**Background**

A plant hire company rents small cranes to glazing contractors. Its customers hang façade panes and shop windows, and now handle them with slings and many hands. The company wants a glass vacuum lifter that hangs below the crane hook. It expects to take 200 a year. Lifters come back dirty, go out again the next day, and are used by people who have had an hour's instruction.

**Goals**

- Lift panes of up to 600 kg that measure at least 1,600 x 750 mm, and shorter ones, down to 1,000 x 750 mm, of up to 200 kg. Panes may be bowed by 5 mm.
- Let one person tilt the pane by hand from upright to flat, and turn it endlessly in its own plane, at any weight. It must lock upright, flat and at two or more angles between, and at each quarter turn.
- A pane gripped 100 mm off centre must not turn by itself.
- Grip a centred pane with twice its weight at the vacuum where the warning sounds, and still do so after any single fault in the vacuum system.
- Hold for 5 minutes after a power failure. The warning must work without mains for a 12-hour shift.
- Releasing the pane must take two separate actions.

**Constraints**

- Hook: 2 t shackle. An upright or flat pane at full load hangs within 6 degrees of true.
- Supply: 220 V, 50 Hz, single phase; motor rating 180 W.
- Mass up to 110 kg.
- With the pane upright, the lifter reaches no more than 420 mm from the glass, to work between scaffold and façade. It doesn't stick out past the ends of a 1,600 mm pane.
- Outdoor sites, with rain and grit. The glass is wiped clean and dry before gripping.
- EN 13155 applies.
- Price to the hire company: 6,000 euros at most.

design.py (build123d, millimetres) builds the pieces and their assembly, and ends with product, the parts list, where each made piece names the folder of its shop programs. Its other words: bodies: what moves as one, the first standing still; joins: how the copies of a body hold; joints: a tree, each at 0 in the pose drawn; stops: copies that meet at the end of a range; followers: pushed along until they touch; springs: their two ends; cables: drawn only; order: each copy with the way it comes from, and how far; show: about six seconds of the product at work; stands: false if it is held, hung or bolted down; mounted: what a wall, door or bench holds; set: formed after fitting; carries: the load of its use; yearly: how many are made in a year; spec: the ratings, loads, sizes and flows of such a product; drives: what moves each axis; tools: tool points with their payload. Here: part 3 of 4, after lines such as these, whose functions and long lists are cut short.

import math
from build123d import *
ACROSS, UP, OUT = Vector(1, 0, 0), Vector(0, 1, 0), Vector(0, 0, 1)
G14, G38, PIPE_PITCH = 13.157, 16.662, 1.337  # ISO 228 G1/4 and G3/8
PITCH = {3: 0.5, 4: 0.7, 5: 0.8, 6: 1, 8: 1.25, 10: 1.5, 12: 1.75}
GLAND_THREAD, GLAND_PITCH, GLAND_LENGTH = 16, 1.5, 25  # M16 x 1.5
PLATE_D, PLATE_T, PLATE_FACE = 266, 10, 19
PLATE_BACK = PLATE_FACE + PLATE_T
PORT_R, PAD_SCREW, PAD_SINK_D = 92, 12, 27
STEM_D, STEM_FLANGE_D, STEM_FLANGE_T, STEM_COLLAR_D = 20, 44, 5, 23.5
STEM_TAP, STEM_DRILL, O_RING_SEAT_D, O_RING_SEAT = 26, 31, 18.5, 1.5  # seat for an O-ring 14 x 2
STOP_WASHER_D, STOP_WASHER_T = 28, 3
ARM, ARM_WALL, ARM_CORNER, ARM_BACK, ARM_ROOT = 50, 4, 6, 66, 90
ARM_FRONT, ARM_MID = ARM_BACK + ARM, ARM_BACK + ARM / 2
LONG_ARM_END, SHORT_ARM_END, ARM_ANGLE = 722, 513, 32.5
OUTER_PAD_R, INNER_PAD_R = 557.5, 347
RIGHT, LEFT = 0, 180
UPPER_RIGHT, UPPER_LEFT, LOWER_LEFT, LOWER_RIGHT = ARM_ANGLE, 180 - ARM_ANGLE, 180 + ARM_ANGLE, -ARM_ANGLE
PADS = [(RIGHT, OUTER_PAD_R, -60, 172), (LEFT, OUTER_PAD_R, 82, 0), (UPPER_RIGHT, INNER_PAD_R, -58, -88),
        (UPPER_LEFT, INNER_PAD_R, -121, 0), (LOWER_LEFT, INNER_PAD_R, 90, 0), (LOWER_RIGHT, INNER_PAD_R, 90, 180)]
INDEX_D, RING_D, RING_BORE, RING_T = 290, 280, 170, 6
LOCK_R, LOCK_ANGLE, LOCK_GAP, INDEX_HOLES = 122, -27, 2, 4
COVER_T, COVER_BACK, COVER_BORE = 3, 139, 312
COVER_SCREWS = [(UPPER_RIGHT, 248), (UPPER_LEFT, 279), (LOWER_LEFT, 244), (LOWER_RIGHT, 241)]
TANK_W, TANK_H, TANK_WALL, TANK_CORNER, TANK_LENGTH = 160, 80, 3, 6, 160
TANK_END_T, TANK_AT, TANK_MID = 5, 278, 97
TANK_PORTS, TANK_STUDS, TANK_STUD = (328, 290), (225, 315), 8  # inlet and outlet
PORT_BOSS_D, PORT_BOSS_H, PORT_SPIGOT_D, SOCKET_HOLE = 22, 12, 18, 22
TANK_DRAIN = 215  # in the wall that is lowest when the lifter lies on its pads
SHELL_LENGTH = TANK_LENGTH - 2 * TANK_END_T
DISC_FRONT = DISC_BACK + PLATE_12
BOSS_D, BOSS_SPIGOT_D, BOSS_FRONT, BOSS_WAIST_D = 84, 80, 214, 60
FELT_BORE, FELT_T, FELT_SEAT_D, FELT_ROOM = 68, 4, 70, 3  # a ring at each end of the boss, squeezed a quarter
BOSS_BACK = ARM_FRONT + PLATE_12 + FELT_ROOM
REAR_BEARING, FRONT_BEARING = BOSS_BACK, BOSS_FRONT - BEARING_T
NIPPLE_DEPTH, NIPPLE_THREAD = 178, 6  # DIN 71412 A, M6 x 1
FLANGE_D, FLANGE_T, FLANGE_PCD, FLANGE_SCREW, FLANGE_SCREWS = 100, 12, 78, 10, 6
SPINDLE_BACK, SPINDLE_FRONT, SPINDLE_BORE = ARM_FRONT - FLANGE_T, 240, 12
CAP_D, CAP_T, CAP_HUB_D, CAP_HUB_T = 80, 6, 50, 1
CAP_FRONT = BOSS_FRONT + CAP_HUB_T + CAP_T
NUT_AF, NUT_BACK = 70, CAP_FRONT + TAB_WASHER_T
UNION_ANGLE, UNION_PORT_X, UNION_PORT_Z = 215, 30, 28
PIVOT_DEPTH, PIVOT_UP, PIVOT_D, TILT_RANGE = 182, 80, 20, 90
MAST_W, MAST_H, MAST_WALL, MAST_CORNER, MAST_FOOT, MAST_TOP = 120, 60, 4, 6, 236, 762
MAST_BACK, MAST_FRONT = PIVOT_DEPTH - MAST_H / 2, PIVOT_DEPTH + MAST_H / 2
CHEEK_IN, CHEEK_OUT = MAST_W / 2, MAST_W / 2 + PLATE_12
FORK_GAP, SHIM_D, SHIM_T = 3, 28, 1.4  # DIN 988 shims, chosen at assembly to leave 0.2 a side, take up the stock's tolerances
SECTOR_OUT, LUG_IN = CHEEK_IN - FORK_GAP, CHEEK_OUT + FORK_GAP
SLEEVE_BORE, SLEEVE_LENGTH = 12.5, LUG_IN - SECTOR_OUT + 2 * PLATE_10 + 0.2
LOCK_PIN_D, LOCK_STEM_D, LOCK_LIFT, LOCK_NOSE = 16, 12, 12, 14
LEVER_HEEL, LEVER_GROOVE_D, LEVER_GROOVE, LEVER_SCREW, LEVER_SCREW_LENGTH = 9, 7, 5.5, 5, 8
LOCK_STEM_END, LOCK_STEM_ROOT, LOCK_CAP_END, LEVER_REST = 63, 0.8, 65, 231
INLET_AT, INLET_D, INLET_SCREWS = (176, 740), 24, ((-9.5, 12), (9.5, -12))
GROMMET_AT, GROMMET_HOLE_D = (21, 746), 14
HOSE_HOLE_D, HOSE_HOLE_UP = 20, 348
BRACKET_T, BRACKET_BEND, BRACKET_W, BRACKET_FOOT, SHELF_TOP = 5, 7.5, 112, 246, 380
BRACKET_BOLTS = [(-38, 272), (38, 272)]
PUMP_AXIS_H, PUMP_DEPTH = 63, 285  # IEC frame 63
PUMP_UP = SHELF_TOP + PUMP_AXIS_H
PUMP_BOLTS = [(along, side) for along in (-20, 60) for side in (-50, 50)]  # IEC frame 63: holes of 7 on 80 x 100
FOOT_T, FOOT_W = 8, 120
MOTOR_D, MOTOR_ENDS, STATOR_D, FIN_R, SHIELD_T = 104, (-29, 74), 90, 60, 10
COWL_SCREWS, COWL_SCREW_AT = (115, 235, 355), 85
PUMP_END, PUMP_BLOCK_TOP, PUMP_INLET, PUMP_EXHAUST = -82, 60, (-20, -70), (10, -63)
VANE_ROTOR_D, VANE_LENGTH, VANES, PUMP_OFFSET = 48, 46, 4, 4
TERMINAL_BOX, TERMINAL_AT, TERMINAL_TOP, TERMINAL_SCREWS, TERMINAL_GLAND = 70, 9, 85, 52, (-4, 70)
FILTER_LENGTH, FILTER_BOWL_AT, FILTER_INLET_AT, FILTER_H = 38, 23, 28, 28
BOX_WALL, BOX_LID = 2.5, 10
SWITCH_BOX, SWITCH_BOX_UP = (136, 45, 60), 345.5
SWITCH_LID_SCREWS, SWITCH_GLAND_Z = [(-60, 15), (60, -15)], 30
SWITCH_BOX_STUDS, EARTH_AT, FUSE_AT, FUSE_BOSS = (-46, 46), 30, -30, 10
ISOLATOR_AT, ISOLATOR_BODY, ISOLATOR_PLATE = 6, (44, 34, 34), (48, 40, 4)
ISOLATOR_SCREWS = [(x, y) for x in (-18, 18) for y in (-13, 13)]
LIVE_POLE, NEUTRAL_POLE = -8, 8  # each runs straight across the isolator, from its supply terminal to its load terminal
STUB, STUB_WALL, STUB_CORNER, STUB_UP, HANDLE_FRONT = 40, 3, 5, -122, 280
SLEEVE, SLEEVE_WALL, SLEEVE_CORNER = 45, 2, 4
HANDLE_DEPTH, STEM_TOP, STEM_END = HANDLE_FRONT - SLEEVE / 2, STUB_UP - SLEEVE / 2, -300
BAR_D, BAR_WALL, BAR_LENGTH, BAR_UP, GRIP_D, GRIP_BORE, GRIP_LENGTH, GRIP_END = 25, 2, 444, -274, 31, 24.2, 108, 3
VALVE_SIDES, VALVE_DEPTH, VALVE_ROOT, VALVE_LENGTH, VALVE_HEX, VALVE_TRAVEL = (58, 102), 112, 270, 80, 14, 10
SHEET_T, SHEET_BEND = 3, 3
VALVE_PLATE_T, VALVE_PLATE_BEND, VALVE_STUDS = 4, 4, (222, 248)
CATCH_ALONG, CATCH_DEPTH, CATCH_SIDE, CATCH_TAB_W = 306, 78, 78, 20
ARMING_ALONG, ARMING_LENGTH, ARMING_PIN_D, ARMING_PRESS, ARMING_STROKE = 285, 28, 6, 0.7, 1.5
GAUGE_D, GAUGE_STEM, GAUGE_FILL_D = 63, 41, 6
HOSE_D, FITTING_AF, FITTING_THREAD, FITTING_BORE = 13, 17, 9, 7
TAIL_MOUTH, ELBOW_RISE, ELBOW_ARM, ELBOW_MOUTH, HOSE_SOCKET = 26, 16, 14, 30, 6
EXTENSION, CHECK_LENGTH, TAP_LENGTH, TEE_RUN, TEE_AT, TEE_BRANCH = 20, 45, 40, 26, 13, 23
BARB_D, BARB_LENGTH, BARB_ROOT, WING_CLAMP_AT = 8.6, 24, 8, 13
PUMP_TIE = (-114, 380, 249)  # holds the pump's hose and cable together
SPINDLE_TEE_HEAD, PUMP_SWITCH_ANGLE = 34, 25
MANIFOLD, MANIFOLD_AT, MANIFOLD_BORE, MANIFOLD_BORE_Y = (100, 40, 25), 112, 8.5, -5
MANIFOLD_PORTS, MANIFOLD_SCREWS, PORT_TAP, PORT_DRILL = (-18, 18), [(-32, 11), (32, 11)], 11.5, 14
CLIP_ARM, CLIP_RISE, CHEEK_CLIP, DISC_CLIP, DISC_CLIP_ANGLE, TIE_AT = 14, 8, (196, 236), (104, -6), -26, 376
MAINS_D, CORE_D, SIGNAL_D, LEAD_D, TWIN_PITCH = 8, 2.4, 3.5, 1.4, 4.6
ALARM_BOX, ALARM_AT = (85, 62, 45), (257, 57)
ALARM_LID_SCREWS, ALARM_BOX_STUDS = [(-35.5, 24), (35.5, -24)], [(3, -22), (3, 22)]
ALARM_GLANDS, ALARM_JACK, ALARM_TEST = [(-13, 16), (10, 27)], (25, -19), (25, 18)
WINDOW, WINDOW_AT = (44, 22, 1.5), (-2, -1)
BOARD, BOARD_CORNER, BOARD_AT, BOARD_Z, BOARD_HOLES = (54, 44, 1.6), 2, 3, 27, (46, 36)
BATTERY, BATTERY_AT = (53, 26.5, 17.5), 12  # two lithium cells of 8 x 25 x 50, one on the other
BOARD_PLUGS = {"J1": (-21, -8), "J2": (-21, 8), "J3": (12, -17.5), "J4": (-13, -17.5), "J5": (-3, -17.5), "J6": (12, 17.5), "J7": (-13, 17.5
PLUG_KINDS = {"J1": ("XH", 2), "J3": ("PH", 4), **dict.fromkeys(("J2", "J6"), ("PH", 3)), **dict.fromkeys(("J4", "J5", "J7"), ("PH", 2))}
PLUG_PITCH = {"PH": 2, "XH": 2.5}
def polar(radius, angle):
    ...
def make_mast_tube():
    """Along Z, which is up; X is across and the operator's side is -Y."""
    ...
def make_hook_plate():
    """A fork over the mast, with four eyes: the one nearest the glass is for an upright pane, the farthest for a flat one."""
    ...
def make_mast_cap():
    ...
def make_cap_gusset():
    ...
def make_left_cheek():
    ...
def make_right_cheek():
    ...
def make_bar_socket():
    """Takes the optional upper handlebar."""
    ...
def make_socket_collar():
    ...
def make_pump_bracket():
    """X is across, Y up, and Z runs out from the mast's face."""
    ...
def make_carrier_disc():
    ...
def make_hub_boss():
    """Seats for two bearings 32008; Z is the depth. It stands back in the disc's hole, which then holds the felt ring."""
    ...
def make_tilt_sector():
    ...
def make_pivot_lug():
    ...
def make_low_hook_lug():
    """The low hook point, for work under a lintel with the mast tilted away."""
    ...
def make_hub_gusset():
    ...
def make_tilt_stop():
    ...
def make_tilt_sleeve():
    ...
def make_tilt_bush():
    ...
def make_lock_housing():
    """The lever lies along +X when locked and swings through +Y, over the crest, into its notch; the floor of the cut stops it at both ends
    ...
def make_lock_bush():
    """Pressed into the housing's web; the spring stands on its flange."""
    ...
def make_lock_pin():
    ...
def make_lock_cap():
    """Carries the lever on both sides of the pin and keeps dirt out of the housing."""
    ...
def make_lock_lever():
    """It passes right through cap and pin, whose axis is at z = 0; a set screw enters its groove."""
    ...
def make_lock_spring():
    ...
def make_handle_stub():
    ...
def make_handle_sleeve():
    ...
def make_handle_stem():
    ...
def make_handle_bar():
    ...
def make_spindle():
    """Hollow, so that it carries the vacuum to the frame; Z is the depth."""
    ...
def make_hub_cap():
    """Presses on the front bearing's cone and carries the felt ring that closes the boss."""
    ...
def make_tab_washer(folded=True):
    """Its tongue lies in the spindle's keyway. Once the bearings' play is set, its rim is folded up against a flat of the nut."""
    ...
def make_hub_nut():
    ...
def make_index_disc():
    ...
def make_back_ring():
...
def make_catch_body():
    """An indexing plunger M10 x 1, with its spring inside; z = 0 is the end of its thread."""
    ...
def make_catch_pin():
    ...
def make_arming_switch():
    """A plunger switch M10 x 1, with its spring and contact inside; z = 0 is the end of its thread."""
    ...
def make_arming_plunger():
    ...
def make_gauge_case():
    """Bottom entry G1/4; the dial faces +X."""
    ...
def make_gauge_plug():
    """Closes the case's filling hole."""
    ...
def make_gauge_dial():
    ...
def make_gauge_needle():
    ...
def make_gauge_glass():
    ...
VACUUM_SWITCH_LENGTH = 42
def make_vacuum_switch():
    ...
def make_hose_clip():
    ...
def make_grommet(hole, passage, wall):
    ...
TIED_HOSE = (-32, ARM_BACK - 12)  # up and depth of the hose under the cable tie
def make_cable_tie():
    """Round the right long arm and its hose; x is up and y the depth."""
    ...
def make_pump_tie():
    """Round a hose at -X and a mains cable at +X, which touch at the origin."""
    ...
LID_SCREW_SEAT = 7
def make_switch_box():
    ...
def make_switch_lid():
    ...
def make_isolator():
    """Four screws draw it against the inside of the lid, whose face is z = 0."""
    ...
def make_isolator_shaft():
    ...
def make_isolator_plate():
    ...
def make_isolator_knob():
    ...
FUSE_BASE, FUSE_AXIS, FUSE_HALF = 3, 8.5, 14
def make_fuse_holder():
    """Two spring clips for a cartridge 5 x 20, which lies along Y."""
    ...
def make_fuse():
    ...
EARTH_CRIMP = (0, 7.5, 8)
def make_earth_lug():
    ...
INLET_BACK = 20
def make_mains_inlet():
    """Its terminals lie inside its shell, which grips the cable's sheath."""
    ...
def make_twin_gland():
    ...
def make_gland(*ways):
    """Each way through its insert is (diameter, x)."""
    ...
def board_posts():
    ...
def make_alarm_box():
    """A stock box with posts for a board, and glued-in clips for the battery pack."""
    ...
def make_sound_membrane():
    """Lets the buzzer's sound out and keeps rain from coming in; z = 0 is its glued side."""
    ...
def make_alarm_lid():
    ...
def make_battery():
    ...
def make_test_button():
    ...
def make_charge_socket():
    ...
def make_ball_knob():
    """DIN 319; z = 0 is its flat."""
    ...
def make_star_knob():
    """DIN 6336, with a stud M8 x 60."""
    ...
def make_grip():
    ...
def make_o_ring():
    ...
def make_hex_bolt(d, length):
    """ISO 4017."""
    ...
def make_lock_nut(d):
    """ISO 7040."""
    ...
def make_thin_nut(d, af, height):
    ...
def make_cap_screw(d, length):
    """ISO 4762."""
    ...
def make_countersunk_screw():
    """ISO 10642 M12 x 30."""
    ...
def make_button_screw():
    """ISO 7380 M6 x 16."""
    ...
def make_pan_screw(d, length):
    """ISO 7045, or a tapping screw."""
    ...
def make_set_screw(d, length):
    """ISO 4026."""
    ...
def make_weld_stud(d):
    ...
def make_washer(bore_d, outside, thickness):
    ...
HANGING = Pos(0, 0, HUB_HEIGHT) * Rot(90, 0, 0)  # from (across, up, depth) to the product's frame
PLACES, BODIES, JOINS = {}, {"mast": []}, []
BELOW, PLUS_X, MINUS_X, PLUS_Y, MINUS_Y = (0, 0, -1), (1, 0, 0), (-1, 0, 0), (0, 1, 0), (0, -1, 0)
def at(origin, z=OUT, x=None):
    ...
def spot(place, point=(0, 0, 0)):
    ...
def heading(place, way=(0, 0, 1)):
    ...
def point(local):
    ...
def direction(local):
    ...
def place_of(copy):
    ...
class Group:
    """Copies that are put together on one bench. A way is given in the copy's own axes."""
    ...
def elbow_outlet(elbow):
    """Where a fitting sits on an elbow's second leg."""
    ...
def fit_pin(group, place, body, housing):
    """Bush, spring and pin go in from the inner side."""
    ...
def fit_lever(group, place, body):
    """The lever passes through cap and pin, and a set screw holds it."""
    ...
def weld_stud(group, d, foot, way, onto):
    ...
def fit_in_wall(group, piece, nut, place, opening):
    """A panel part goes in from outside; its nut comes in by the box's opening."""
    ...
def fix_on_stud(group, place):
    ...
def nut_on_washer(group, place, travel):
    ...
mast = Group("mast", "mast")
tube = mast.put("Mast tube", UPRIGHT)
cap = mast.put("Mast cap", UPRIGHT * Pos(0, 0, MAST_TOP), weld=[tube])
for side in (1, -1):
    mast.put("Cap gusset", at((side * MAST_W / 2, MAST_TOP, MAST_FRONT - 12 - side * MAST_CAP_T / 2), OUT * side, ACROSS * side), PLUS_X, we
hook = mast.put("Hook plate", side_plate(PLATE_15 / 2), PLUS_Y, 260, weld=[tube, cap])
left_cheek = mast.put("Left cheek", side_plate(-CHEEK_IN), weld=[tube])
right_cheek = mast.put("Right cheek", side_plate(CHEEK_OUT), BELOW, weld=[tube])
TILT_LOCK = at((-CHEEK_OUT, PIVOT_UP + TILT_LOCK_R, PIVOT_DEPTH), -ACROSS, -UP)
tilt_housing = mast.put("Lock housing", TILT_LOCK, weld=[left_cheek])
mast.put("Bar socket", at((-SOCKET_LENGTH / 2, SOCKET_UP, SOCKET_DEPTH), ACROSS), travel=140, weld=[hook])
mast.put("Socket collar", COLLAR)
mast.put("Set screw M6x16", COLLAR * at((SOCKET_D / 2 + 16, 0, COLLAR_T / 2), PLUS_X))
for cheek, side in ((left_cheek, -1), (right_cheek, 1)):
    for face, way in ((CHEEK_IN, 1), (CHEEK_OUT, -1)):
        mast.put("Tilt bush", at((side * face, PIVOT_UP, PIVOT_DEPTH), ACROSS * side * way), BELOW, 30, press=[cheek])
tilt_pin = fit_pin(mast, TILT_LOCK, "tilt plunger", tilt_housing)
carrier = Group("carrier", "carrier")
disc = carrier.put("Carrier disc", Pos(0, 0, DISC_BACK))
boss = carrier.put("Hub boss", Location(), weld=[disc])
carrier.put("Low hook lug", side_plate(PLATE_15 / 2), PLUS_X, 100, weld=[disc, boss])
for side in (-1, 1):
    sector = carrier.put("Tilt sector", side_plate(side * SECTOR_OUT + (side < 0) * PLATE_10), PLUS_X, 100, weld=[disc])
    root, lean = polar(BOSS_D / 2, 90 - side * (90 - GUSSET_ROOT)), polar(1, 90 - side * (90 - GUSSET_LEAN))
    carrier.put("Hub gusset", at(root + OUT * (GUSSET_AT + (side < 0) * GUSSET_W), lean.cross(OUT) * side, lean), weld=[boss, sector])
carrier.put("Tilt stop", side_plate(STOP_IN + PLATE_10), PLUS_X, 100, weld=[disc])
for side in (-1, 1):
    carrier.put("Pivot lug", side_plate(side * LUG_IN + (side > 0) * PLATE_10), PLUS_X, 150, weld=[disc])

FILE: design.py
carrier.put("Handle stub", Pos(0, STUB_UP, DISC_FRONT), weld=[disc])
ROTATION_LOCK = at(polar(LOCK_R, LOCK_ANGLE) + OUT * DISC_FRONT, OUT, polar(1, LEVER_REST))
rotation_housing = carrier.put("Lock housing", ROTATION_LOCK, weld=[disc])
REAR_SEAT, FRONT_SEAT = Pos(0, 0, REAR_BEARING), at((0, 0, BOSS_FRONT), -OUT)
for place in (REAR_SEAT, FRONT_SEAT):
    carrier.put("Bearing cup", place, BELOW, 60, press=[boss])
carrier.put("Grease nipple", at((-BOSS_D / 2, 0, NIPPLE_DEPTH), -ACROSS), travel=20)
fit_pin(carrier, ROTATION_LOCK, "rotation plunger", rotation_housing)
DISC_HOSE_CLIP = at((*DISC_CLIP, DISC_FRONT), OUT, polar(1, DISC_CLIP_ANGLE))
carrier.put("Hose clip", DISC_HOSE_CLIP)
carrier.put("Screw M5x10", DISC_HOSE_CLIP * Pos(0, 0, 1.4))

# Tilt pivots
mast.take(carrier, -UP, 260, aside={tilt_pin: [-LOCK_LIFT, 0, 0]})
for side in (-1, 1):
    pivot = at((side * (SECTOR_OUT + LUG_IN - SLEEVE_LENGTH) / 2, PIVOT_UP, PIVOT_DEPTH), ACROSS * side)
    mast.put_along("Tilt shim", at((side * LUG_IN, PIVOT_UP, PIVOT_DEPTH), -ACROSS * side), OUT * 60, body="carrier")
    mast.put("Tilt sleeve", pivot, travel=90, body="carrier")
    mast.put("Washer M12", pivot * Pos(0, 0, SLEEVE_LENGTH), travel=80, body="carrier")
    mast.put("Bolt M12x60", pivot * Pos(0, 0, SLEEVE_LENGTH + 2.5), travel=130, body="carrier")
    mast.put("Washer M12", pivot * Rot(180, 0, 0), travel=23, body="carrier")
    mast.put("Lock nut M12", pivot * Rot(180, 0, 0) * Pos(0, 0, 2.5), travel=20, body="carrier")
fit_lever(mast, TILT_LOCK, "tilt plunger")
fit_lever(mast, ROTATION_LOCK, "rotation plunger")

# Frame weldment
frame = Group("frame", "frame")
index_disc = frame.put("Index disc", Pos(0, 0, ARM_FRONT))
ARMS = {}
for angle, piece in ((RIGHT, "Long arm"), (LEFT, "Long arm"), (UPPER_RIGHT, "Tank arm"), (UPPER_LEFT, "Short arm"), (LOWER_LEFT, "Short arm"), (LOWER_RIGHT, "Tank arm")):
    over = angle == LOWER_RIGHT
    ARMS[angle] = frame.put(piece, Rot(0, 0, angle) * Pos(0, 0, ARM_MID) * Rot(180 * over, 0, 0), (0, 0, 1 if over else -1), 60, weld=[index_disc])
frame.put("Back ring", Pos(0, 0, ARM_BACK - RING_T), BELOW, weld=ARMS.values())
for angle, radius in COVER_SCREWS:
    frame.put("Cover spacer", Pos(polar(radius, angle) + OUT * ARM_FRONT), weld=[ARMS[angle]])
alarm_plate = frame.put("Alarm plate", Pos(*ALARM_AT, ARM_BACK - SHEET_T), BELOW, weld=[ARMS[RIGHT]])
for x, y in ALARM_BOX_STUDS:
    weld_stud(frame, 5, (ALARM_AT[0] + x, ALARM_AT[1] + y, ARM_BACK), OUT, alarm_plate)
VALVE_ARM = Rot(0, 0, LOWER_LEFT)
for x in VALVE_STUDS:
    weld_stud(frame, 8, spot(VALVE_ARM, (x, ARM / 2, ARM_MID)), heading(VALVE_ARM, PLUS_Y), ARMS[LOWER_LEFT])
for angle, radius, *_ in PADS:
    frame.put("Stem bush", Pos(polar(radius, angle) + OUT * ARM_BACK), BELOW, 70, press=[ARMS[angle]])

# Spindle and manifolds; the rear cone is pressed on against the spindle's shoulder while the nose is free
spindle = frame.put("Spindle", Location(), BELOW, 200)
for k in range(FLANGE_SCREWS):
    seat = at(polar(FLANGE_PCD / 2, k * 360 / FLANGE_SCREWS) + OUT * SPINDLE_BACK, -OUT)
    frame.put("Lock washer M10", seat, travel=80)
    frame.put("Cap screw M10x25", seat * Pos(0, 0, 1.5), travel=80)
frame.put("Bearing cone", REAR_SEAT, travel=130, press=[spindle])
SPINDLE_TEE = at((0, 0, SPINDLE_BACK), -OUT, UP)
frame.put("Spindle tee", SPINDLE_TEE, travel=70)
PORTS = {}  # the fitting at which each hose or lead ends
elbow = at((0, 0, SPINDLE_BACK - SPINDLE_TEE_HEAD), -OUT, polar(1, PUMP_SWITCH_ANGLE))
frame.put("Street elbow", elbow)
PORTS["pump", "switch"] = frame.put("Vacuum switch", elbow_outlet(elbow), travel=12)
for circuit, angle in (("grey", 0), ("blue", 180)):
    manifold = Rot(0, 0, angle) * Pos(0, MANIFOLD_AT, ARM_BACK - RING_T - MANIFOLD[2] / 2)
    frame.put("Manifold", manifold, BELOW)
    for x, y in MANIFOLD_SCREWS:
        frame.put("Cap screw M5x30", manifold * at((x, y, -MANIFOLD[2] / 2), BELOW))
    for (mouth, way), use in zip(manifold_ports(), ("near end", "far end", "inner", "switch", "outer")):
        piece = "Vacuum switch" if use == "switch" else "Hose elbow" if (circuit, use) == ("blue", "outer") else "Hose tail"
        PORTS[circuit, use] = frame.put(piece, manifold * at(mouth, -Vector(way), PLUS_X if way[1] else PLUS_Y), travel=20)

# Reserves, each with its check valve and its drain
for circuit, angle, side in (("grey", UPPER_RIGHT, 1), ("blue", LOWER_RIGHT, -1)):
    tank, arm = Group(circuit + " reserve", "frame"), Rot(0, 0, angle)
    foot = arm * at((TANK_AT, side * ARM / 2, TANK_MID), (0, side, 0), PLUS_X)
    middle = foot * Pos(0, 0, TANK_LENGTH / 2) * Rot(180 * (side < 0), 0, 0)
    shell = tank.put("Tank shell", middle * Pos(0, 0, -SHELL_LENGTH / 2))
    base = tank.put("Tank foot", foot, BELOW, weld=[shell])
    drain = middle * at((TANK_DRAIN - TANK_AT, TANK_H / 2, 0), PLUS_Y)
    tank.put("Port boss", drain, weld=[shell])
    head = tank.put("Tank head", foot * Pos(0, 0, TANK_LENGTH - TANK_END_T), weld=[shell])
    inlet, outlet = [foot * Pos(x - TANK_AT, 0, TANK_LENGTH) for x in TANK_PORTS]
    for port in (inlet, outlet):
        tank.put("Port boss", port, weld=[head])
    for x in TANK_STUDS:
        weld_stud(tank, TANK_STUD, spot(arm, (x, side * ARM / 2, ARM_MID)), -heading(foot), base)
    inward = Pos(0, 0, PORT_BOSS_H) * Rot(0, 0, 180)
    tank.put("Drain plug", drain * inward)
    PORTS[circuit, "reserve"] = tank.put("Hose elbow", outlet * inward)
    tank.put("Extension", inlet * inward)
    elbow = inlet * inward * Pos(0, 0, EXTENSION)
    tank.put("Male elbow", elbow)
    check = elbow_outlet(elbow) * Rot(0, 0, 90)
    tank.put("Check valve", check)
    PORTS[circuit, "check"] = tank.put("Hose tail", check * Pos(0, 0, CHECK_LENGTH))
    frame.take(tank, heading(foot), 40)
    for x in TANK_STUDS:
        nut_on_washer(frame, arm * at((x, side * (ARM / 2 - ARM_WALL), ARM_MID), (0, -side, 0)), 55)

# Twin slide valve, its safety catch, the arming switch and the gauges
frame.put("Valve bracket", VALVE_ARM, PLUS_Y, 60)
for x in VALVE_STUDS:
    nut_on_washer(frame, VALVE_ARM * at((x, ARM / 2 + VALVE_PLATE_T, ARM_MID), PLUS_Y), 40)
VALVES = [VALVE_ARM * at((VALVE_ROOT, side, VALVE_DEPTH), PLUS_X, PLUS_Y) for side in VALVE_SIDES]
for circuit, valve in zip(("grey", "blue"), VALVES):
    frame.unit(valve, [("Valve spool", "frame"), ("Valve slider", "sliders")], travel=60)
    tee = valve * at((0, 0, -VALVE_PLATE_T), BELOW, MINUS_Y if circuit == "grey" else PLUS_X)
    frame.put("Gauge tee", tee, travel=20)
    run, branch = tee * Pos(0, 0, TEE_RUN), tee * at((TEE_BRANCH, 0, TEE_AT), PLUS_X, (0, 0, 1))
    if circuit == "grey":
        PORTS[circuit, "valve"], stem = frame.put("Hose elbow", branch, travel=12), run
    else:
        PORTS[circuit, "valve"], stem = frame.put("Hose tail", run, travel=20), elbow_outlet(branch)
        frame.put("Street elbow", branch, travel=20)
    stem = at(stem.position, heading(stem), OUT)
    frame.put("Gauge union", stem, travel=20)
    face = Pos(12, 0, GAUGE_STEM) * at((0, 0, 0), PLUS_X, polar(1, 90).rotate(Axis.X, ARM_ANGLE + 90))
    parts = [("Gauge case", None), ("Gauge dial", None, face), ("Gauge needle", None, face * Rot(0, 0, -105)), ("Gauge glass", None, face),
             ("Gauge plug", None)]
    case, dial, needle, glass, stopper = frame.unit(stem * Pos(0, 0, EXTENSION), parts, travel=FITTING_THREAD + 1)
    JOINS += [[dial, case, "press"], [glass, case, "crimp"], [stopper, case, "press"]]
    JOINS.append([needle, dial, "press"])
frame.put("Valve yoke", VALVE_ARM, PLUS_X, 80, "sliders")
for side, depth in yoke_screws():
    frame.put("Cap screw M3x10", VALVE_ARM * at((YOKE_AT + SHEET_T, side, depth), PLUS_X), body="sliders")
CATCH = VALVE_ARM * at((CATCH_ALONG, CATCH_SIDE, CATCH_DEPTH), PLUS_Y, PLUS_X)
catch = Group("safety catch", "frame")
catch.unit(CATCH, [("Catch body", "frame"), ("Catch pin", "catch")])
catch.put("Thin nut M10x1", CATCH * Pos(0, 0, VALVE_PLATE_T), BELOW, 20)
frame.take(catch, heading(CATCH), 60)
ARMING = VALVE_ARM * at((ARMING_ALONG, CATCH_SIDE, CATCH_DEPTH), PLUS_Y, PLUS_X)
arming = Group("arming switch", "frame")
arming.unit(ARMING, [("Arming switch", "frame"), ("Arming plunger", "arming plunger")])
arming.put("Thin nut M10x1", ARMING * Pos(0, 0, VALVE_PLATE_T) * Rot(0, 0, 30), BELOW, 20)
frame.take(arming, heading(ARMING), 60)
for circuit, valve, piece, angle in zip(("grey", "blue"), VALVES, ("Barb elbow", "Hose elbow"), (152, 0)):
    PORTS[circuit, "feed"] = frame.put(piece, valve * Pos(0, 0, VALVE_LENGTH) * Rot(0, 0, angle))

# Alarm
ALARM = Pos(*ALARM_AT, ARM_BACK)
ALARM_LID = ALARM * Pos(0, 0, ALARM_BOX[2])
ALARM_BOARD = ALARM * Pos(BOARD_AT, 0, BOARD_Z)
alarm_box = frame.put("Alarm box", ALARM, travel=80)
frame.put_along("Sound membrane", ALARM * at((ALARM_BOX[0] / 2 - BOX_WALL, 0, BOARD_Z + 8), MINUS_X, PLUS_Y), -ACROSS * 4, OUT * 70)
JOINS.append(["Sound membrane-1", alarm_box, "glue"])
for x, y in ALARM_BOX_STUDS:
    fix_on_stud(frame, ALARM * Pos(x, y, BOX_WALL))
grey_gland, black_gland = [fit_in_wall(frame, piece, "Gland nut", ALARM * at((-ALARM_BOX[0] / 2, *place), MINUS_X, corners), OUT)
                           for piece, place, corners in zip(("Twin gland", "Black twin gland"), ALARM_GLANDS, (PLUS_Y, OUT))]
frame.put("Battery", ALARM * Pos(BATTERY_AT, 0, BOX_WALL), travel=60, snap=[alarm_box])
frame.put("Alarm board", ALARM_BOARD)
for x, y in board_posts():
    frame.put("Tapping screw 2.9x9.5", ALARM * Pos(x, y, BOARD_Z + BOARD[2]))
lid = Group("alarm lid", "frame")
alarm_lid = lid.put("Alarm lid", ALARM_LID)
lid.put("Alarm window", ALARM_LID * Pos(*WINDOW_AT, BOX_LID - 1), glue=[alarm_lid])
charge_socket = fit_in_wall(lid, "Charge socket", "Panel nut M8", ALARM_LID * Pos(*ALARM_JACK, BOX_LID), -OUT)
test_button = fit_in_wall(lid, "Test button", "Panel nut M8", ALARM_LID * Pos(*ALARM_TEST, BOX_LID), -OUT)
frame.take(lid, OUT, 40)
for x, y in ALARM_LID_SCREWS:
    frame.put("Tapping screw 2.9x16", ALARM_LID * Pos(x, y, LID_SCREW_SEAT))

# Pads; the outer two have a ball valve that shuts them off for short panes.
# Such a pane, under 2 m2, weighs up to 200 kg; the two pads left to either circuit hold 230 kg by themselves.
PAD_AXES, TAPS = [polar(radius, angle) for angle, radius, *_ in PADS], {}
for k, (angle, radius, port_angle, hose_angle) in enumerate(PADS):
    pad, axis = Group(f"pad {k + 1}", f"pad {k + 1}"), Pos(PAD_AXES[k])
    turned = axis * Rot(0, 0, port_angle)
    plate = pad.put("Pad plate", turned * Pos(0, 0, PLATE_FACE))
    seal = pad.put("Pad seal", turned, BELOW)
    JOINS.append([seal, plate, "overmould"])
    pad.put("Pad screen", turned * Pos(PORT_R, 0, PLATE_FACE), BELOW, press=[seal])
    pad.put("O-ring", axis * Pos(0, 0, PLATE_BACK + O_RING_SEAT / 2))
    pad.put("Pad stem", axis * Pos(0, 0, PLATE_BACK))
    pad.put("Countersunk screw M12x30", axis * at((0, 0, PLATE_FACE + 0.06), BELOW), travel=60)
    elbow = axis * Pos(polar(PORT_R, port_angle) + OUT * PLATE_BACK) * Rot(0, 0, hose_angle)
    if radius == OUTER_PAD_R:
        pad.put("Male elbow", elbow)
        tap, side = elbow_outlet(elbow) * Rot(0, 0, 180), "Right" if angle == RIGHT else "Left"
        TAPS[side] = pad.unit(tap, [(side + " tap body", None), (side + " tap ball", side.lower() + " tap")], travel=20)
        outlet = tap * Pos(0, 0, TAP_LENGTH)
        if angle == RIGHT:
            pad.put("Extension", outlet, travel=20)
            PORTS[angle] = pad.put("Barb tail", outlet * Pos(0, 0, EXTENSION), travel=20)
        else:
            PORTS[angle] = pad.put("Hose tail", outlet, travel=20)
    else:
        PORTS[angle] = pad.put("Hose elbow", elbow)
    pad.put("Pad spring", axis * Pos(0, 0, PLATE_BACK + STEM_FLANGE_T), travel=100)
    frame.take(pad, -OUT, 120)
    frame.put("Stop washer", axis * Pos(0, 0, ARM_FRONT), body=pad.body)
    frame.put("Lock washer M12", axis * Pos(0, 0, ARM_FRONT + STOP_WASHER_T), body=pad.body)
    frame.put("Bolt M12x25", axis * Pos(0, 0, ARM_FRONT + STOP_WASHER_T + 1.5), body=pad.body)
frame.put("Cable tie", at((TIE_AT, 0, 0), ACROSS, UP), in_place="tied")
JOINS.append(["Cable tie-1", ARMS[RIGHT], "tie"])

# Cover
frame.put("Cover", Pos(0, 0, COVER_BACK), travel=120)
for angle, radius in COVER_SCREWS:
    seat = Pos(polar(radius, angle) + OUT * (COVER_BACK + COVER_T))
    frame.put("Large washer M6", seat)
    frame.put("Button screw M6x16", seat * Pos(0, 0, 1.6))

# The frame goes into the hub, and the front cone slides on after it; the nut sets the bearings' play and the tab washer locks it
mast.put("Felt ring", Pos(0, 0, BOSS_BACK - FELT_T), BELOW, body="carrier")
mast.take(frame, -OUT, 150)
mast.put("Bearing cone", FRONT_SEAT, BELOW, 80, body="frame")
mast.put("Felt ring", Pos(0, 0, BOSS_FRONT + FELT_ROOM - FELT_T), travel=80, body="frame")

mast.put("Hub cap", Pos(0, 0, BOSS_FRONT), travel=80, body="frame")
mast.put("Tab washer", Pos(0, 0, CAP_FRONT), travel=70, body="frame")
mast.put("Hub nut", Pos(0, 0, NUT_BACK), travel=70, body="frame")
UNION = Pos(0, 0, SPINDLE_FRONT) * Rot(0, 0, UNION_ANGLE)
mast.unit(UNION, [("Union rotor", "frame"), ("Union body", "carrier")], travel=60)
PORTS["union"] = mast.put("Hose tail", UNION * at((UNION_PORT_X, 0, UNION_PORT_Z), PLUS_X, PLUS_Y), body="carrier")

# Handle
handle = Group("handle", "carrier")
SLEEVE_AT = Pos(0, STUB_UP, HANDLE_DEPTH)
sleeve = handle.put("Handle sleeve", SLEEVE_AT)
stem = handle.put("Handle stem", at((0, STEM_TOP, HANDLE_DEPTH), -UP, ACROSS), weld=[sleeve])
bar = handle.put("Handle bar", at((0, BAR_UP, HANDLE_DEPTH), ACROSS), travel=260, weld=[stem])
for side in (-1, 1):
    handle.put("Grip", at((side * (BAR_LENGTH / 2 + GRIP_END - GRIP_LENGTH), BAR_UP, HANDLE_DEPTH), ACROSS * side), travel=120, press=[bar])
mast.take(handle, OUT, 60)
mast.put("Star knob", SLEEVE_AT * at((-SLEEVE / 2, 0, 0), MINUS_X), travel=70, body="carrier")
mast.put("Lock nut M8", SLEEVE_AT * at((SLEEVE / 2, 0, 0), PLUS_X), body="carrier")

# Pump and switch box stand on one bracket, which comes off the mast with two bolts
BRACKET_FACE = MAST_FRONT + BRACKET_T
pump = Group("pump", "mast")
bracket = pump.put("Pump bracket", Pos(0, 0, MAST_FRONT))
for x in (*SWITCH_BOX_STUDS, EARTH_AT):
    weld_stud(pump, 5, (x, SWITCH_BOX_UP, BRACKET_FACE), OUT, bracket)
PUMP = at((0, PUMP_UP, PUMP_DEPTH), ACROSS, UP)
BEARING_SEATS = [Pos(0, 0, MOTOR_ENDS[0]), Pos(0, 0, MOTOR_ENDS[1] - SHIELD_T)]
pump.unit(PUMP, [*[(piece, "mast") for piece in ("Motor housing", "Motor stator", "Pump body", "Pump cover", "Fan cowl", "Capacitor")],
                 ("Pump rotor", "rotor"), *[("Pump vane", "rotor", Rot(0, 0, k * 360 / VANES)) for k in range(VANES)],
                 *[("Cowl screw", "mast", Rot(0, 0, angle) * at((FIN_R + 2, 0, COWL_SCREW_AT), PLUS_X)) for angle in COWL_SCREWS],
                 *[(piece, body, seat) for seat in BEARING_SEATS for piece, body in (("Motor bearing outer", "mast"), ("Motor bearing inner", "rotor"))]], PLUS_X)
for along, side in PUMP_BOLTS:
    pump.put_along("Lock nut M6", at((along, SHELF_TOP + FOOT_T, PUMP_DEPTH + side), UP, ACROSS), OUT * side)
    pump.put("Bolt M6x25", at((along, SHELF_TOP - BRACKET_T, PUMP_DEPTH + side), -UP, ACROSS), travel=30)
pump.put("Silencer", PUMP * at((PUMP_BLOCK_TOP, *PUMP_EXHAUST), PLUS_X, (0, 0, 1)))
pump_inlet = PUMP * at((PUMP_BLOCK_TOP, *PUMP_INLET), PLUS_X, BELOW)
pump.put("Male elbow", pump_inlet)
FILTER = elbow_outlet(pump_inlet)
pump.unit(FILTER, [("Filter head", None), ("Filter bowl", None, at((-FILTER_H / 2, 0, FILTER_BOWL_AT), MINUS_X)),
                   ("Filter element", None, at((-FILTER_H / 2, 0, FILTER_BOWL_AT - 3), MINUS_X))])
PORTS["filter"] = pump.put("Hose elbow", FILTER * at((0, -FILTER_H / 2, FILTER_INLET_AT), MINUS_Y, MINUS_X))
motor_gland = pump.put("Cable gland", PUMP * at((*TERMINAL_GLAND, TERMINAL_AT - TERMINAL_BOX / 2), BELOW, PLUS_X))
pump.put("Terminal lid", PUMP, PLUS_Y)
for x, z in terminal_screws():
    pump.put("Screw M4x12", PUMP * at((x, TERMINAL_TOP + 3, z), PLUS_Y))
mast.take(pump, OUT, 100)
for x, up in BRACKET_BOLTS:
    mast.put("Large washer M8", Pos(x, up, BRACKET_FACE))
    mast.put_along("Lock nut M8", at((x, up, MAST_FRONT - MAST_WALL), -OUT), UP * (MAST_FOOT - up - 12))
    mast.put("Bolt M8x25", Pos(x, up, BRACKET_FACE + 2))

# Switch box, mains inlet and hose guides
SWITCH_BOX_AT = Pos(0, SWITCH_BOX_UP, BRACKET_FACE)
SWITCH_LID = SWITCH_BOX_AT * Pos(0, 0, SWITCH_BOX[2])
ISOLATOR = SWITCH_LID * Pos(ISOLATOR_AT, 0, BOX_LID)
EARTH_STUD = SWITCH_BOX_AT * Pos(EARTH_AT, 0, BOX_WALL)
EARTH, FUSE = EARTH_STUD * Pos(0, 0, 3.7), SWITCH_BOX_AT * Pos(FUSE_AT, 0, FUSE_BOSS)
mast.put("Switch box", SWITCH_BOX_AT, travel=130)
for x in SWITCH_BOX_STUDS:
    fix_on_stud(mast, SWITCH_BOX_AT * Pos(x, 0, BOX_WALL))
mast.put("Sealing washer M5", EARTH_STUD, travel=90)
mast.put("Thin nut M5", EARTH_STUD * Pos(0, 0, 1), travel=90)
mast.put("Earth lug", EARTH, travel=90)
mast.put("Lock nut M5", EARTH * Pos(0, 0, 1), travel=90)
out_gland, in_gland = [fit_in_wall(mast, "Cable gland", "Gland nut", SWITCH_BOX_AT * at((side * SWITCH_BOX[0] / 2, 0, SWITCH_GLAND_Z), ACROSS * side, OUT), OUT)
                       for side in (-1, 1)]
fuse_holder = mast.put("Fuse holder", FUSE, travel=90)
mast.put("Tapping screw 2.9x9.5", FUSE * Pos(0, 0, FUSE_BASE), travel=90)
mast.put("Fuse", FUSE, travel=90, snap=[fuse_holder])
lid = Group("switch lid", "mast")
lid.put("Switch lid", SWITCH_LID)
_, isolator_shaft = lid.unit(ISOLATOR, [("Isolator", "mast"), ("Isolator shaft", "isolator")], BELOW)
lid.put("Isolator plate", ISOLATOR)
for x, y in ISOLATOR_SCREWS:
    lid.put("Tapping screw 2.9x16", ISOLATOR * Pos(x, y, ISOLATOR_PLATE[2]))
lid.put("Isolator knob", ISOLATOR, body="isolator", press=[isolator_shaft])
mast.take(lid, OUT, 100)
for x, y in SWITCH_LID_SCREWS:
    mast.put("Tapping screw 2.9x16", SWITCH_LID * Pos(x, y, LID_SCREW_SEAT), travel=70)
INLET = at((MAST_W / 2, INLET_AT[1], INLET_AT[0]), ACROSS, -OUT)
mast.put("Mains inlet", INLET)
for x, y in INLET_SCREWS:
    mast.put("Screw M3x8", INLET * Pos(x, y, 2.5))
CABLE_GROMMET = Pos(*GROMMET_AT, MAST_FRONT)
mast.put("Cable grommet", CABLE_GROMMET, snap=[tube])
for side in (-1, 1):
    mast.put("Hose grommet", at((side * MAST_W / 2, HOSE_HOLE_UP, PIVOT_DEPTH), ACROSS * side), snap=[tube])
CHEEK_HOSE_CLIP = at((CHEEK_OUT, CHEEK_CLIP[1], CHEEK_CLIP[0]), ACROSS, -OUT)
mast.put("Hose clip", CHEEK_HOSE_CLIP)
mast.put("Screw M5x10", CHEEK_HOSE_CLIP * Pos(0, 0, 1.4))
TIE = at(PUMP_TIE, UP, OUT)
mast.put("Pump tie", TIE, in_place="tied")


# ---------------------------------------------------------------- Hoses and cables

GREY, BLUE = "grey plastic", "#2a5d94 plastic"


def body_of(copy):
    return next(body for body, copies in BODIES.items() if copy in copies)


def station(place, local, way, body):
    return body, spot(place, local), heading(place, way)


def leaving(copy):
    """The start of a hose in a fitting's nut or on its barb, and its way out."""
    seat, way = {"Hose tail": ((0, 0, TAIL_MOUTH - 3), (0, 0, 1)), "Hose elbow": ((ELBOW_MOUTH - 3, 0, ELBOW_RISE), PLUS_X),
                 "Barb tail": ((0, 0, BARB_ROOT), (0, 0, 1)), "Barb elbow": ((ELBOW_ARM, 0, ELBOW_RISE), PLUS_X)}[copy.rpartition("-")[0]]
    return station(place_of(copy), seat, way, body_of(copy))


def back(stop):
    return stop[0], stop[1], -stop[2]


def entering(copy):
    return back(leaving(copy))


def onto_barb(copy):
    """The hose runs straight from the barb's tip to its root."""
    body, root, way = entering(copy)
    return (body, root - way * BARB_LENGTH, way), (body, root, way)


def through_gland(copy, inward=False):
    stops = [station(place_of(copy), (0, 0, z), (0, 0, 1), body_of(copy)) for z in (-9, GLAND_LENGTH + 1)]
    return [back(stop) for stop in stops[::-1]] if inward else stops


def run(d, finish, body, *stops):
    """A cable through stations (body, place, way), or through plain places on the given body."""
    stops = [stop if isinstance(stop, tuple) and isinstance(stop[0], str) else (body, Vector(stop), None) for stop in stops]
    spots = [Vector(stop[1]) for stop in stops]
    ways = [stop[2] if stop[2] is not None else (spots[k + 1] - spots[k]).normalized() + (spots[k] - spots[k - 1]).normalized() for k, stop in enumerate(stops)]
    return {"d": d, "finish": finish, "through": [[stop[0], point(p), direction(way)] for stop, p, way in zip(stops, spots, ways)]}


def hose(finish, *stops):
    return run(HOSE_D, finish, "frame", *stops)


def tee_leg(way):
    return station(SPINDLE_TEE, (way * (ELBOW_MOUTH - 3), 0, ELBOW_RISE), (way, 0, 0), "frame")


def in_clip(place, way, body):
    return station(place, (CLIP_ARM, 0, CLIP_RISE), (0, way, 0), body)


HOSES = [
    # Filter, through the mast and round the disc to the rotary union
    run(HOSE_D, GREY, "mast", leaving(PORTS["filter"]), (-112, 436, 272), *[station(TIE, (-HOSE_D / 2, 0, z), BELOW, "mast") for z in (4, -4)],
        ("mast", (-MAST_W / 2 - 4, HOSE_HOLE_UP, PIVOT_DEPTH), ACROSS),
        ("mast", (MAST_W / 2 + 4, HOSE_HOLE_UP, PIVOT_DEPTH), ACROSS), ("mast", (106, 306, PIVOT_DEPTH), -UP), in_clip(CHEEK_HOSE_CLIP, -1, "mast"),
        ("mast", (100, 160, 180), None), ("carrier", (128, 70, 166), None), in_clip(DISC_HOSE_CLIP, -1, "carrier"), ("carrier", (66, -50, 160), None),
        ("carrier", (-20, -74, 176), None), ("carrier", (-86, -66, 222), None), entering(PORTS["union"])),
    # Spindle to the check valves
    hose(GREY, tee_leg(1), (-8, 150, 88), (0, 250, 84), entering(PORTS["grey", "check"])),
    hose(BLUE, tee_leg(-1), (-22, -120, 88), (-42, -205, 84), (-10, -275, 80), entering(PORTS["blue", "check"])),
    # Reserves to the slide valves
    hose(GREY, leaving(PORTS["grey", "reserve"]), (20, 262, 110), (-90, 205, 122), (-190, 135, 127), (-275, 55, 127), (-322, -25, 127), (-342, -110, 127),
         *onto_barb(PORTS["grey", "feed"])),
    hose(BLUE, leaving(PORTS["blue", "reserve"]), (30, -292, 108), (-50, -300, 112), (-165, -338, 112), entering(PORTS["blue", "feed"])),
    # Slide valves to the manifolds
    hose(GREY, leaving(PORTS["grey", "valve"]), (-92, -112, 33), (-48, -30, 34), entering(PORTS["grey", "inner"])),
    hose("black rubber", leaving(PORTS["blue", "valve"]), entering(PORTS["blue", "outer"])),
    # Manifolds to the pads
    hose(GREY, leaving(PORTS["grey", "far end"]), (150, 75, 50), (230, -5, 52), ("frame", (TIE_AT, *TIED_HOSE), ACROSS), *onto_barb(PORTS[RIGHT])),
    hose(GREY, leaving(PORTS["grey", "outer"]), (-20, 200, 48), (-66, 214, 48), (-135, 182, 50), (-220, 120, 50), entering(PORTS[UPPER_LEFT])),
    hose(GREY, leaving(PORTS["grey", "near end"]), (-135, 75, 44), (-168, 10, 36), (-192, -62, 38), entering(PORTS[LOWER_LEFT])),
    hose(BLUE, leaving(PORTS["blue", "far end"]), (-150, -72, 55), (-200, -22, 57), (-262, 12, 54), (-345, 38, 52), entering(PORTS[LEFT])),
    hose(BLUE, leaving(PORTS["blue", "inner"]), (70, -10, 46), (180, -22, 38), (290, -15, 38), entering(PORTS[UPPER_RIGHT])),
    hose(BLUE, leaving(PORTS["blue", "near end"]), entering(PORTS[LOWER_RIGHT])),
]

CORE_COLOURS = ("brown plastic", "#7fae2a plastic", "blue plastic")  # live, earth, neutral


def mains_cores():
    """1.5 mm2 cores: live through isolator and fuse, neutral through the isolator, earth by its stud; then on to the motor's terminals."""
    def sheath(gland, k):
        return back(station(place_of(gland), (0, (k - 1) * CORE_D, -9), (0, 0, 1), "mast"))

    def pole(side, y):
        return station(ISOLATOR, (side * ISOLATOR_BODY[0] / 2, y, 4 - ISOLATOR_BODY[2]), (-side, 0, 0), "mast")

    def clip(side):
        return station(FUSE, (0, side * (FUSE_HALF - 1), FUSE_BASE), BELOW, "mast")

    lug = station(EARTH, EARTH_CRIMP, BELOW, "mast")
    cores = [(0, sheath(in_gland, 2), pole(1, LIVE_POLE)), (0, back(pole(-1, LIVE_POLE)), clip(-1)),
             (0, sheath(out_gland, 0), spot(FUSE, (-8, FUSE_HALF - 1, 17)), clip(1)),
             (1, sheath(in_gland, 1), lug), (1, sheath(out_gland, 1), spot(SWITCH_BOX_AT, (ISOLATOR_AT, 4, 28)), lug),
             (2, sheath(in_gland, 0), pole(1, NEUTRAL_POLE)), (2, sheath(out_gland, 2), pole(-1, NEUTRAL_POLE))]
    cores += [(k, sheath(motor_gland, k), station(PUMP, (x, TERMINAL_GLAND[1], z - 2), (0, 0, 1), "mast")) for k, (x, z) in enumerate(MOTOR_TERMINALS)]
    return [run(CORE_D, CORE_COLOURS[k], "mast", *stops) for k, *stops in cores]


def outer_pin(name, pole):
    """Where a plug's first (-1) or last (1) pin stands on the board."""
    (x, y), (series, ways) = BOARD_PLUGS[name], PLUG_KINDS[name]
    return x + pole * (ways - 1) * PLUG_PITCH[series] / 2, y


def plug(name, pole):
    return station(ALARM_BOARD, (*outer_pin(name, pole), BOARD[2] + 1), BELOW, "frame")


def alarm_leads():
    """Two-core cables from the switches on the frame, and a pair of leads from each part in the box."""
    def switch_end(circuit):
        return station(place_of(PORTS[circuit, "switch"]), (0, 0, VACUUM_SWITCH_LENGTH), (0, 0, 1), "frame")

    arming_end = station(ARMING, (0, 0, ARMING_LENGTH), (0, 0, 1), "frame")
    leads, poles = [], ((-1, "red plastic"), (1, "black plastic"))
    for name, start, way, gland, side in (
            ("J4", switch_end("grey"), [(30, 30, 38), (70, 26, 36), (130, 32, 38), (162, 44, 58)], grey_gland, 1),
            ("J5", switch_end("blue"), [(-4, -14, 36), (50, 6, 32), (130, 24, 32), (162, 40, 58)], grey_gland, -1),
            ("J7", switch_end("pump"), [(100, 44, 53), (140, 54, 56), (160, 63, 84)], black_gland, -1),
            ("J2", arming_end, [(-150, -255, 74), (-95, -190, 62), (-72, -125, 72), (-25, -42, 68), (35, -14, 56), (100, 30, 54), (140, 47, 56), (156, 60, 88)],
             black_gland, 1)):
        ends = [station(place_of(gland), (side * TWIN_PITCH / 2, 0, z), BELOW, "frame") for z in (GLAND_LENGTH + 1, -9)]
        leads.append(run(SIGNAL_D, GREY, "frame", start, *way, *ends))
        x, y = BOARD_PLUGS[name]
        inward = y - math.copysign(5, y)
        for pole, colour in poles:
            leads.append(run(LEAD_D, colour, "frame", ends[1], spot(ALARM, (-29, inward + pole, BOARD_Z + 3)), spot(ALARM_BOARD, (x - 4, inward + pole, 15)), plug(name, pole)))
    for pole, colour in poles:
        battery = station(ALARM, (BATTERY_AT - BATTERY[0] / 2, pole * 6.4, 13), MINUS_X, "frame")
        leads.append(run(LEAD_D, colour, "frame", battery, spot(ALARM, (-28, pole - 3, BOARD_Z - 2)), spot(ALARM, (-25.5, pole - 6, BOARD_Z + 13)), plug("J1", pole)))
        for part, name in ((charge_socket, "J3"), (test_button, "J6")):
            leads.append(run(LEAD_D, colour, "frame", station(place_of(part), (2 * pole, 0, -13), BELOW, "frame"), plug(name, pole)))
    return leads


CABLES = [
    run(MAINS_D, GREY, "mast", station(INLET, (0, 0, -INLET_BACK), BELOW, "mast"), *[station(CABLE_GROMMET, (0, 0, z), (0, 0, 1), "mast") for z in (-5, 3)],
        ("mast", (16, 718, 236), -UP), ("mast", (14, 590, 218), -UP),
        (32, 525, 218), (62, 478, 218), (100, 425, 214), ("mast", (124, 378, 236), -UP), *through_gland(in_gland, inward=True)),
    run(MAINS_D, GREY, "mast", *through_gland(out_gland), *[station(TIE, (MAINS_D / 2, 0, z), (0, 0, 1), "mast") for z in (-4, 4)],
        (-112, 414, 296), (-100, 430, 342), *through_gland(motor_gland, inward=True)),
    *mains_cores(), *alarm_leads(),
]


def copies(piece, shape):
    return [HANGING * place * shape for place in PLACES[piece]]


if __name__ == "__main__":
    assembly = Compound(children=[
        *copies("Mast tube", make_mast_tube()),  # Mast tube
        *copies("Mast cap", make_mast_cap()),  # Mast cap
        *copies("Cap gusset", make_cap_gusset()),  # Cap gusset
        *copies("Hook plate", make_hook_plate()),  # Hook plate
        *copies("Left cheek", make_left_cheek()),  # Left cheek
        *copies("Right cheek", make_right_cheek()),  # Right cheek
        *copies("Bar socket", make_bar_socket()),  # Bar socket
        *copies("Socket collar", make_socket_collar()),  # Socket collar
        *copies("Pump bracket", make_pump_bracket()),  # Pump bracket
        *copies("Carrier disc", make_carrier_disc()),  # Carrier disc
        *copies("Hub boss", make_hub_boss()),  # Hub boss
        *copies("Low hook lug", make_low_hook_lug()),  # Low hook lug
        *copies("Tilt sector", make_tilt_sector()),  # Tilt sector
        *copies("Hub gusset", make_hub_gusset()),  # Hub gusset
        *copies("Tilt stop", make_tilt_stop()),  # Tilt stop
        *copies("Pivot lug", make_pivot_lug()),  # Pivot lug
        *copies("Tilt sleeve", make_tilt_sleeve()),  # Tilt sleeve
        *copies("Tilt bush", make_tilt_bush()),  # Tilt bush
        *copies("Lock housing", make_lock_housing()),  # Lock housing
        *copies("Lock bush", make_lock_bush()),  # Lock bush
        *copies("Lock pin", make_lock_pin()),  # Lock pin
        *copies("Lock cap", make_lock_cap()),  # Lock cap
        *copies("Lock lever", make_lock_lever()),  # Lock lever
        *copies("Lock spring", make_lock_spring()),  # Lock spring
        *copies("Handle stub", make_handle_stub()),  # Handle stub
        *copies("Handle sleeve", make_handle_sleeve()),  # Handle sleeve
        *copies("Handle stem", make_handle_stem()),  # Handle stem
        *copies("Handle bar", make_handle_bar()),  # Handle bar
        *copies("Spindle", make_spindle()),  # Spindle
        *copies("Hub cap", make_hub_cap()),  # Hub cap
        *copies("Tab washer", make_tab_washer()),  # Tab washer
        *copies("Hub nut", make_hub_nut()),  # Hub nut
        *copies("Index disc", make_index_disc()),  # Index disc
        *copies("Back ring", make_back_ring()),  # Back ring
        *copies("Long arm", make_long_arm()),  # Long arm
        *copies("Short arm", make_short_arm()),  # Short arm
        *copies("Tank arm", make_tank_arm()),  # Tank arm
        *copies("Cover spacer", make_cover_spacer()),  # Cover spacer
        *copies("Cover", make_cover()),  # Cover
        *copies("Alarm plate", make_alarm_plate()),  # Alarm plate
        *copies("Tank shell", make_tank_shell()),  # Tank shell
        *copies("Tank foot", make_tank_foot()),  # Tank foot
        *copies("Tank head", make_tank_head()),  # Tank head
        *copies("Port boss", make_port_boss()),  # Port boss
        *copies("Pad plate", make_pad_plate()),  # Pad plate
        *copies("Pad seal", make_pad_seal()),  # Pad seal
        *copies("Pad stem", make_pad_stem()),  # Pad stem
        *copies("Stem bush", make_stem_bush()),  # Stem bush
        *copies("Stop washer", make_stop_washer()),  # Stop washer
        *copies("Pad spring", make_pad_spring()),  # Pad spring
        *copies("Valve bracket", make_valve_bracket()),  # Valve bracket
        *copies("Valve yoke", make_valve_yoke()),  # Valve yoke
        *copies("Manifold", make_manifold()),  # Manifold
        *copies("Alarm board", make_alarm_board()),  # Alarm board
        *copies("Alarm window", make_alarm_window()),  # Alarm window
        *copies("Motor housing", make_motor_housing()),  # Motor housing
        *copies("Motor stator", make_motor_stator()),  # Motor stator
        *copies("Pump body", make_pump_body()),  # Pump body
        *copies("Pump cover", make_pump_cover()),  # Pump cover
        *copies("Fan cowl", make_fan_cowl()),  # Fan cowl
        *copies("Cowl screw", make_pan_screw(4, 8)),  # Cowl screw
        *copies("Capacitor", make_capacitor()),  # Capacitor
        *copies("Pump rotor", make_pump_rotor()),  # Pump rotor
        *copies("Pump vane", make_pump_vane()),  # Pump vane
        *copies("Motor bearing outer", make_motor_bearing_outer()),  # Motor bearing outer
        *copies("Motor bearing inner", make_motor_bearing_inner()),  # Motor bearing inner
        *copies("Terminal lid", make_terminal_lid()),  # Terminal lid
        *copies("Silencer", make_silencer()),  # Silencer
        *copies("Filter head", make_filter_head()),  # Filter head
        *copies("Filter bowl", make_filter_bowl()),  # Filter bowl
        *copies("Filter element", make_filter_element()),  # Filter element
        *copies("Bearing cup", make_bearing_cup()),  # Bearing cup
        *copies("Bearing cone", make_bearing_cone()),  # Bearing cone
        *copies("Grease nipple", make_grease_nipple()),  # Grease nipple
        *copies("Tilt shim", make_washer(PIVOT_D, SHIM_D, SHIM_T)),  # Tilt shim
        *copies("Union rotor", make_union_rotor()),  # Union rotor
        *copies("Union body", make_union_body()),  # Union body
        *copies("Hose tail", make_hose_tail()),  # Hose tail
        *copies("Hose elbow", make_hose_elbow()),  # Hose elbow
        *copies("Barb tail", make_barb_tail()),  # Barb tail
        *copies("Barb elbow", make_barb_elbow()),  # Barb elbow
        *copies("Male elbow", make_male_elbow()),  # Male elbow
        *copies("Street elbow", make_street_elbow()),  # Street elbow
        *copies("Spindle tee", make_spindle_tee()),  # Spindle tee
        *copies("Gauge tee", make_gauge_tee()),  # Gauge tee
        *copies("Extension", make_extension()),  # Extension
        *copies("Gauge union", make_gauge_union()),  # Gauge union
        *copies("Drain plug", make_drain_plug()),  # Drain plug
        *copies("Pad screen", make_pad_screen()),  # Pad screen
        *copies("Check valve", make_check_valve()),  # Check valve
        *copies("Right tap body", make_tap_body()),  # Right tap body
        *copies("Right tap ball", make_tap_ball()),  # Right tap ball
        *copies("Left tap body", make_tap_body()),  # Left tap body
        *copies("Left tap ball", make_tap_ball()),  # Left tap ball
        *copies("Valve spool", make_valve_spool()),  # Valve spool
        *copies("Valve slider", make_valve_slider()),  # Valve slider
        *copies("Catch body", make_catch_body()),  # Catch body
        *copies("Catch pin", make_catch_pin()),  # Catch pin
        *copies("Arming switch", make_arming_switch()),  # Arming switch
        *copies("Arming plunger", make_arming_plunger()),  # Arming plunger
        *copies("Gauge case", make_gauge_case()),  # Gauge case
        *copies("Gauge dial", make_gauge_dial()),  # Gauge dial
        *copies("Gauge needle", make_gauge_needle()),  # Gauge needle
        *copies("Gauge glass", make_gauge_glass()),  # Gauge glass
        *copies("Gauge plug", make_gauge_plug()),  # Gauge plug
        *copies("Vacuum switch", make_vacuum_switch()),  # Vacuum switch
        *copies("Hose clip", make_hose_clip()),  # Hose clip
        *copies("Hose grommet", make_grommet(HOSE_HOLE_D, HOSE_D + 1, MAST_WALL)),  # Hose grommet
        *copies("Cable grommet", make_grommet(GROMMET_HOLE_D, MAINS_D, MAST_WALL)),  # Cable grommet
        *copies("Felt ring", make_washer(FELT_BORE, CAP_D, FELT_T)),  # Felt ring
        *copies("Cable tie", make_cable_tie()),  # Cable tie

        *copies("Pump tie", make_pump_tie()),  # Pump tie
        *copies("Switch box", make_switch_box()),  # Switch box
        *copies("Switch lid", make_switch_lid()),  # Switch lid
        *copies("Isolator", make_isolator()),  # Isolator
        *copies("Isolator shaft", make_isolator_shaft()),  # Isolator shaft
        *copies("Isolator plate", make_isolator_plate()),  # Isolator plate
        *copies("Isolator knob", make_isolator_knob()),  # Isolator knob
        *copies("Fuse holder", make_fuse_holder()),  # Fuse holder
        *copies("Fuse", make_fuse()),  # Fuse
        *copies("Earth lug", make_earth_lug()),  # Earth lug
        *copies("Mains inlet", make_mains_inlet()),  # Mains inlet
        *copies("Cable gland", make_gland((9.3, 0))),  # Cable gland
        *copies("Twin gland", make_twin_gland()),  # Twin gland
        *copies("Black twin gland", make_twin_gland()),  # Black twin gland
        *copies("Gland nut", make_thin_nut(GLAND_THREAD, 19, 3)),  # Gland nut
        *copies("Panel nut M8", make_thin_nut(8, 10, 2)),  # Panel nut M8
        *copies("Alarm box", make_alarm_box()),  # Alarm box
        *copies("Sound membrane", make_sound_membrane()),  # Sound membrane
        *copies("Alarm lid", make_alarm_lid()),  # Alarm lid
        *copies("Battery", make_battery()),  # Battery
        *copies("Test button", make_test_button()),  # Test button
        *copies("Charge socket", make_charge_socket()),  # Charge socket
        *copies("Ball knob", make_ball_knob()),  # Ball knob
        *copies("Star knob", make_star_knob()),  # Star knob
        *copies("Grip", make_grip()),  # Grip
        *copies("O-ring", make_o_ring()),  # O-ring
        *copies("Weld stud M8", make_weld_stud(8)),  # Weld stud M8
        *copies("Weld stud M5", make_weld_stud(5)),  # Weld stud M5
        *copies("Bolt M12x60", make_hex_bolt(12, 60)),  # Bolt M12x60
        *copies("Bolt M12x25", make_hex_bolt(12, 25)),  # Bolt M12x25
        *copies("Bolt M8x25", make_hex_bolt(8, 25)),  # Bolt M8x25
        *copies("Bolt M6x25", make_hex_bolt(6, 25)),  # Bolt M6x25
        *copies("Lock nut M12", make_lock_nut(12)),  # Lock nut M12
        *copies("Lock nut M8", make_lock_nut(8)),  # Lock nut M8
        *copies("Lock nut M6", make_lock_nut(6)),  # Lock nut M6
        *copies("Lock nut M5", make_lock_nut(5)),  # Lock nut M5
        *copies("Thin nut M10x1", make_thin_nut(10, 16, 5)),  # Thin nut M10x1
        *copies("Thin nut M5", make_thin_nut(5, 8, 2.7)),  # Thin nut M5
        *copies("Lock washer M12", make_washer(13, 18, 1.5)),  # Lock washer M12
        *copies("Lock washer M10", make_washer(10.5, 16, 1.5)),  # Lock washer M10
        *copies("Sealing washer M5", make_washer(5.2, 12, 1)),  # Sealing washer M5
        *copies("Washer M12", make_washer(13, 24, 2.5)),  # Washer M12
        *copies("Washer M8", make_washer(8.4, 16, 1.6)),  # Washer M8
        *copies("Large washer M8", make_washer(8.4, 24, 2)),  # Large washer M8
        *copies("Large washer M6", make_washer(6.4, 18, 1.6)),  # Large washer M6
        *copies("Cap screw M10x25", make_cap_screw(10, 25)),  # Cap screw M10x25
        *copies("Cap screw M5x30", make_cap_screw(5, 30)),  # Cap screw M5x30
        *copies("Cap screw M3x10", make_cap_screw(3, 10)),  # Cap screw M3x10
        *copies("Countersunk screw M12x30", make_countersunk_screw()),  # Countersunk screw M12x30
        *copies("Button screw M6x16", make_button_screw()),  # Button screw M6x16
        *copies("Set screw M6x16", make_set_screw(6, 16)),  # Set screw M6x16
        *copies("Set screw M5x8", make_set_screw(LEVER_SCREW, LEVER_SCREW_LENGTH)),  # Set screw M5x8
        *copies("Screw M5x10", make_pan_screw(5, 10)),  # Screw M5x10
        *copies("Screw M4x12", make_pan_screw(4, 12)),  # Screw M4x12
        *copies("Screw M3x8", make_pan_screw(3, 8)),  # Screw M3x8
        *copies("Tapping screw 2.9x16", make_pan_screw(2.9, 16)),  # Tapping screw 2.9x16
        *copies("Tapping screw 2.9x9.5", make_pan_screw(2.9, 9.5)),  # Tapping screw 2.9x9.5
    ])


# ---------------------------------------------------------------- The product

S235, S355, FREE_CUTTING, ALUMINIUM = "mild steel S235", "structural steel S355", "free-cutting steel 11SMnPb30", "aluminium 6061-T6"
ZINC, YELLOW, MOTOR_GREY, BOX_GREY = "zinc steel", "#d9a400 paint", "#74787b paint", "#a9aaa6 plastic"
PUMP_UNIT = "dry rotary vane vacuum pump 4 m3/h with capacitor motor 220 V 180 W and thermal cut-out"
FILTER_UNIT, UNION_UNIT = "vacuum line filter G1/4", "rotary union for vacuum G3/8 to G1/4"
VALVE_UNIT, GAUGE_UNIT = "hand slide valve 3/2 G1/4, its sleeve tapped 2 x M3", "vacuum gauge 63, G1/4, 0 to -1 bar"
CATCH_UNIT, ISOLATOR_UNIT = "spring indexing plunger M10x1, pin 5, stroke 5", "rotary isolator switch 2-pole 250 V 16 A, front mounting"
ARMING_UNIT, TWIN_GLAND = "spring plunger switch M10x1, normally open, 24 V 0.5 A, IP67", "cable gland M16 with an insert for two cables of 3.5"


def thread(outer, d, start, end, pitch=None):
    return {"male": outer, "d": d, "pitch": pitch or PITCH[d], "from": list(Vector(start)), "to": list(Vector(end))}


def male(d, length, start=0, pitch=None):
    return thread(True, d, (0, 0, start), (0, 0, -length), pitch)


def tapped(d, mouth, way, depth, pitch=None):
    return thread(False, d, mouth, Vector(mouth) + Vector(way) * depth, pitch)


def port(mouth, way, depth=10):
    return tapped(G14, mouth, way, depth, PIPE_PITCH)


def both_ends(length):
    return port((0, 0, 0), OUT, 10.5), port((0, 0, length), BELOW, 10.5)
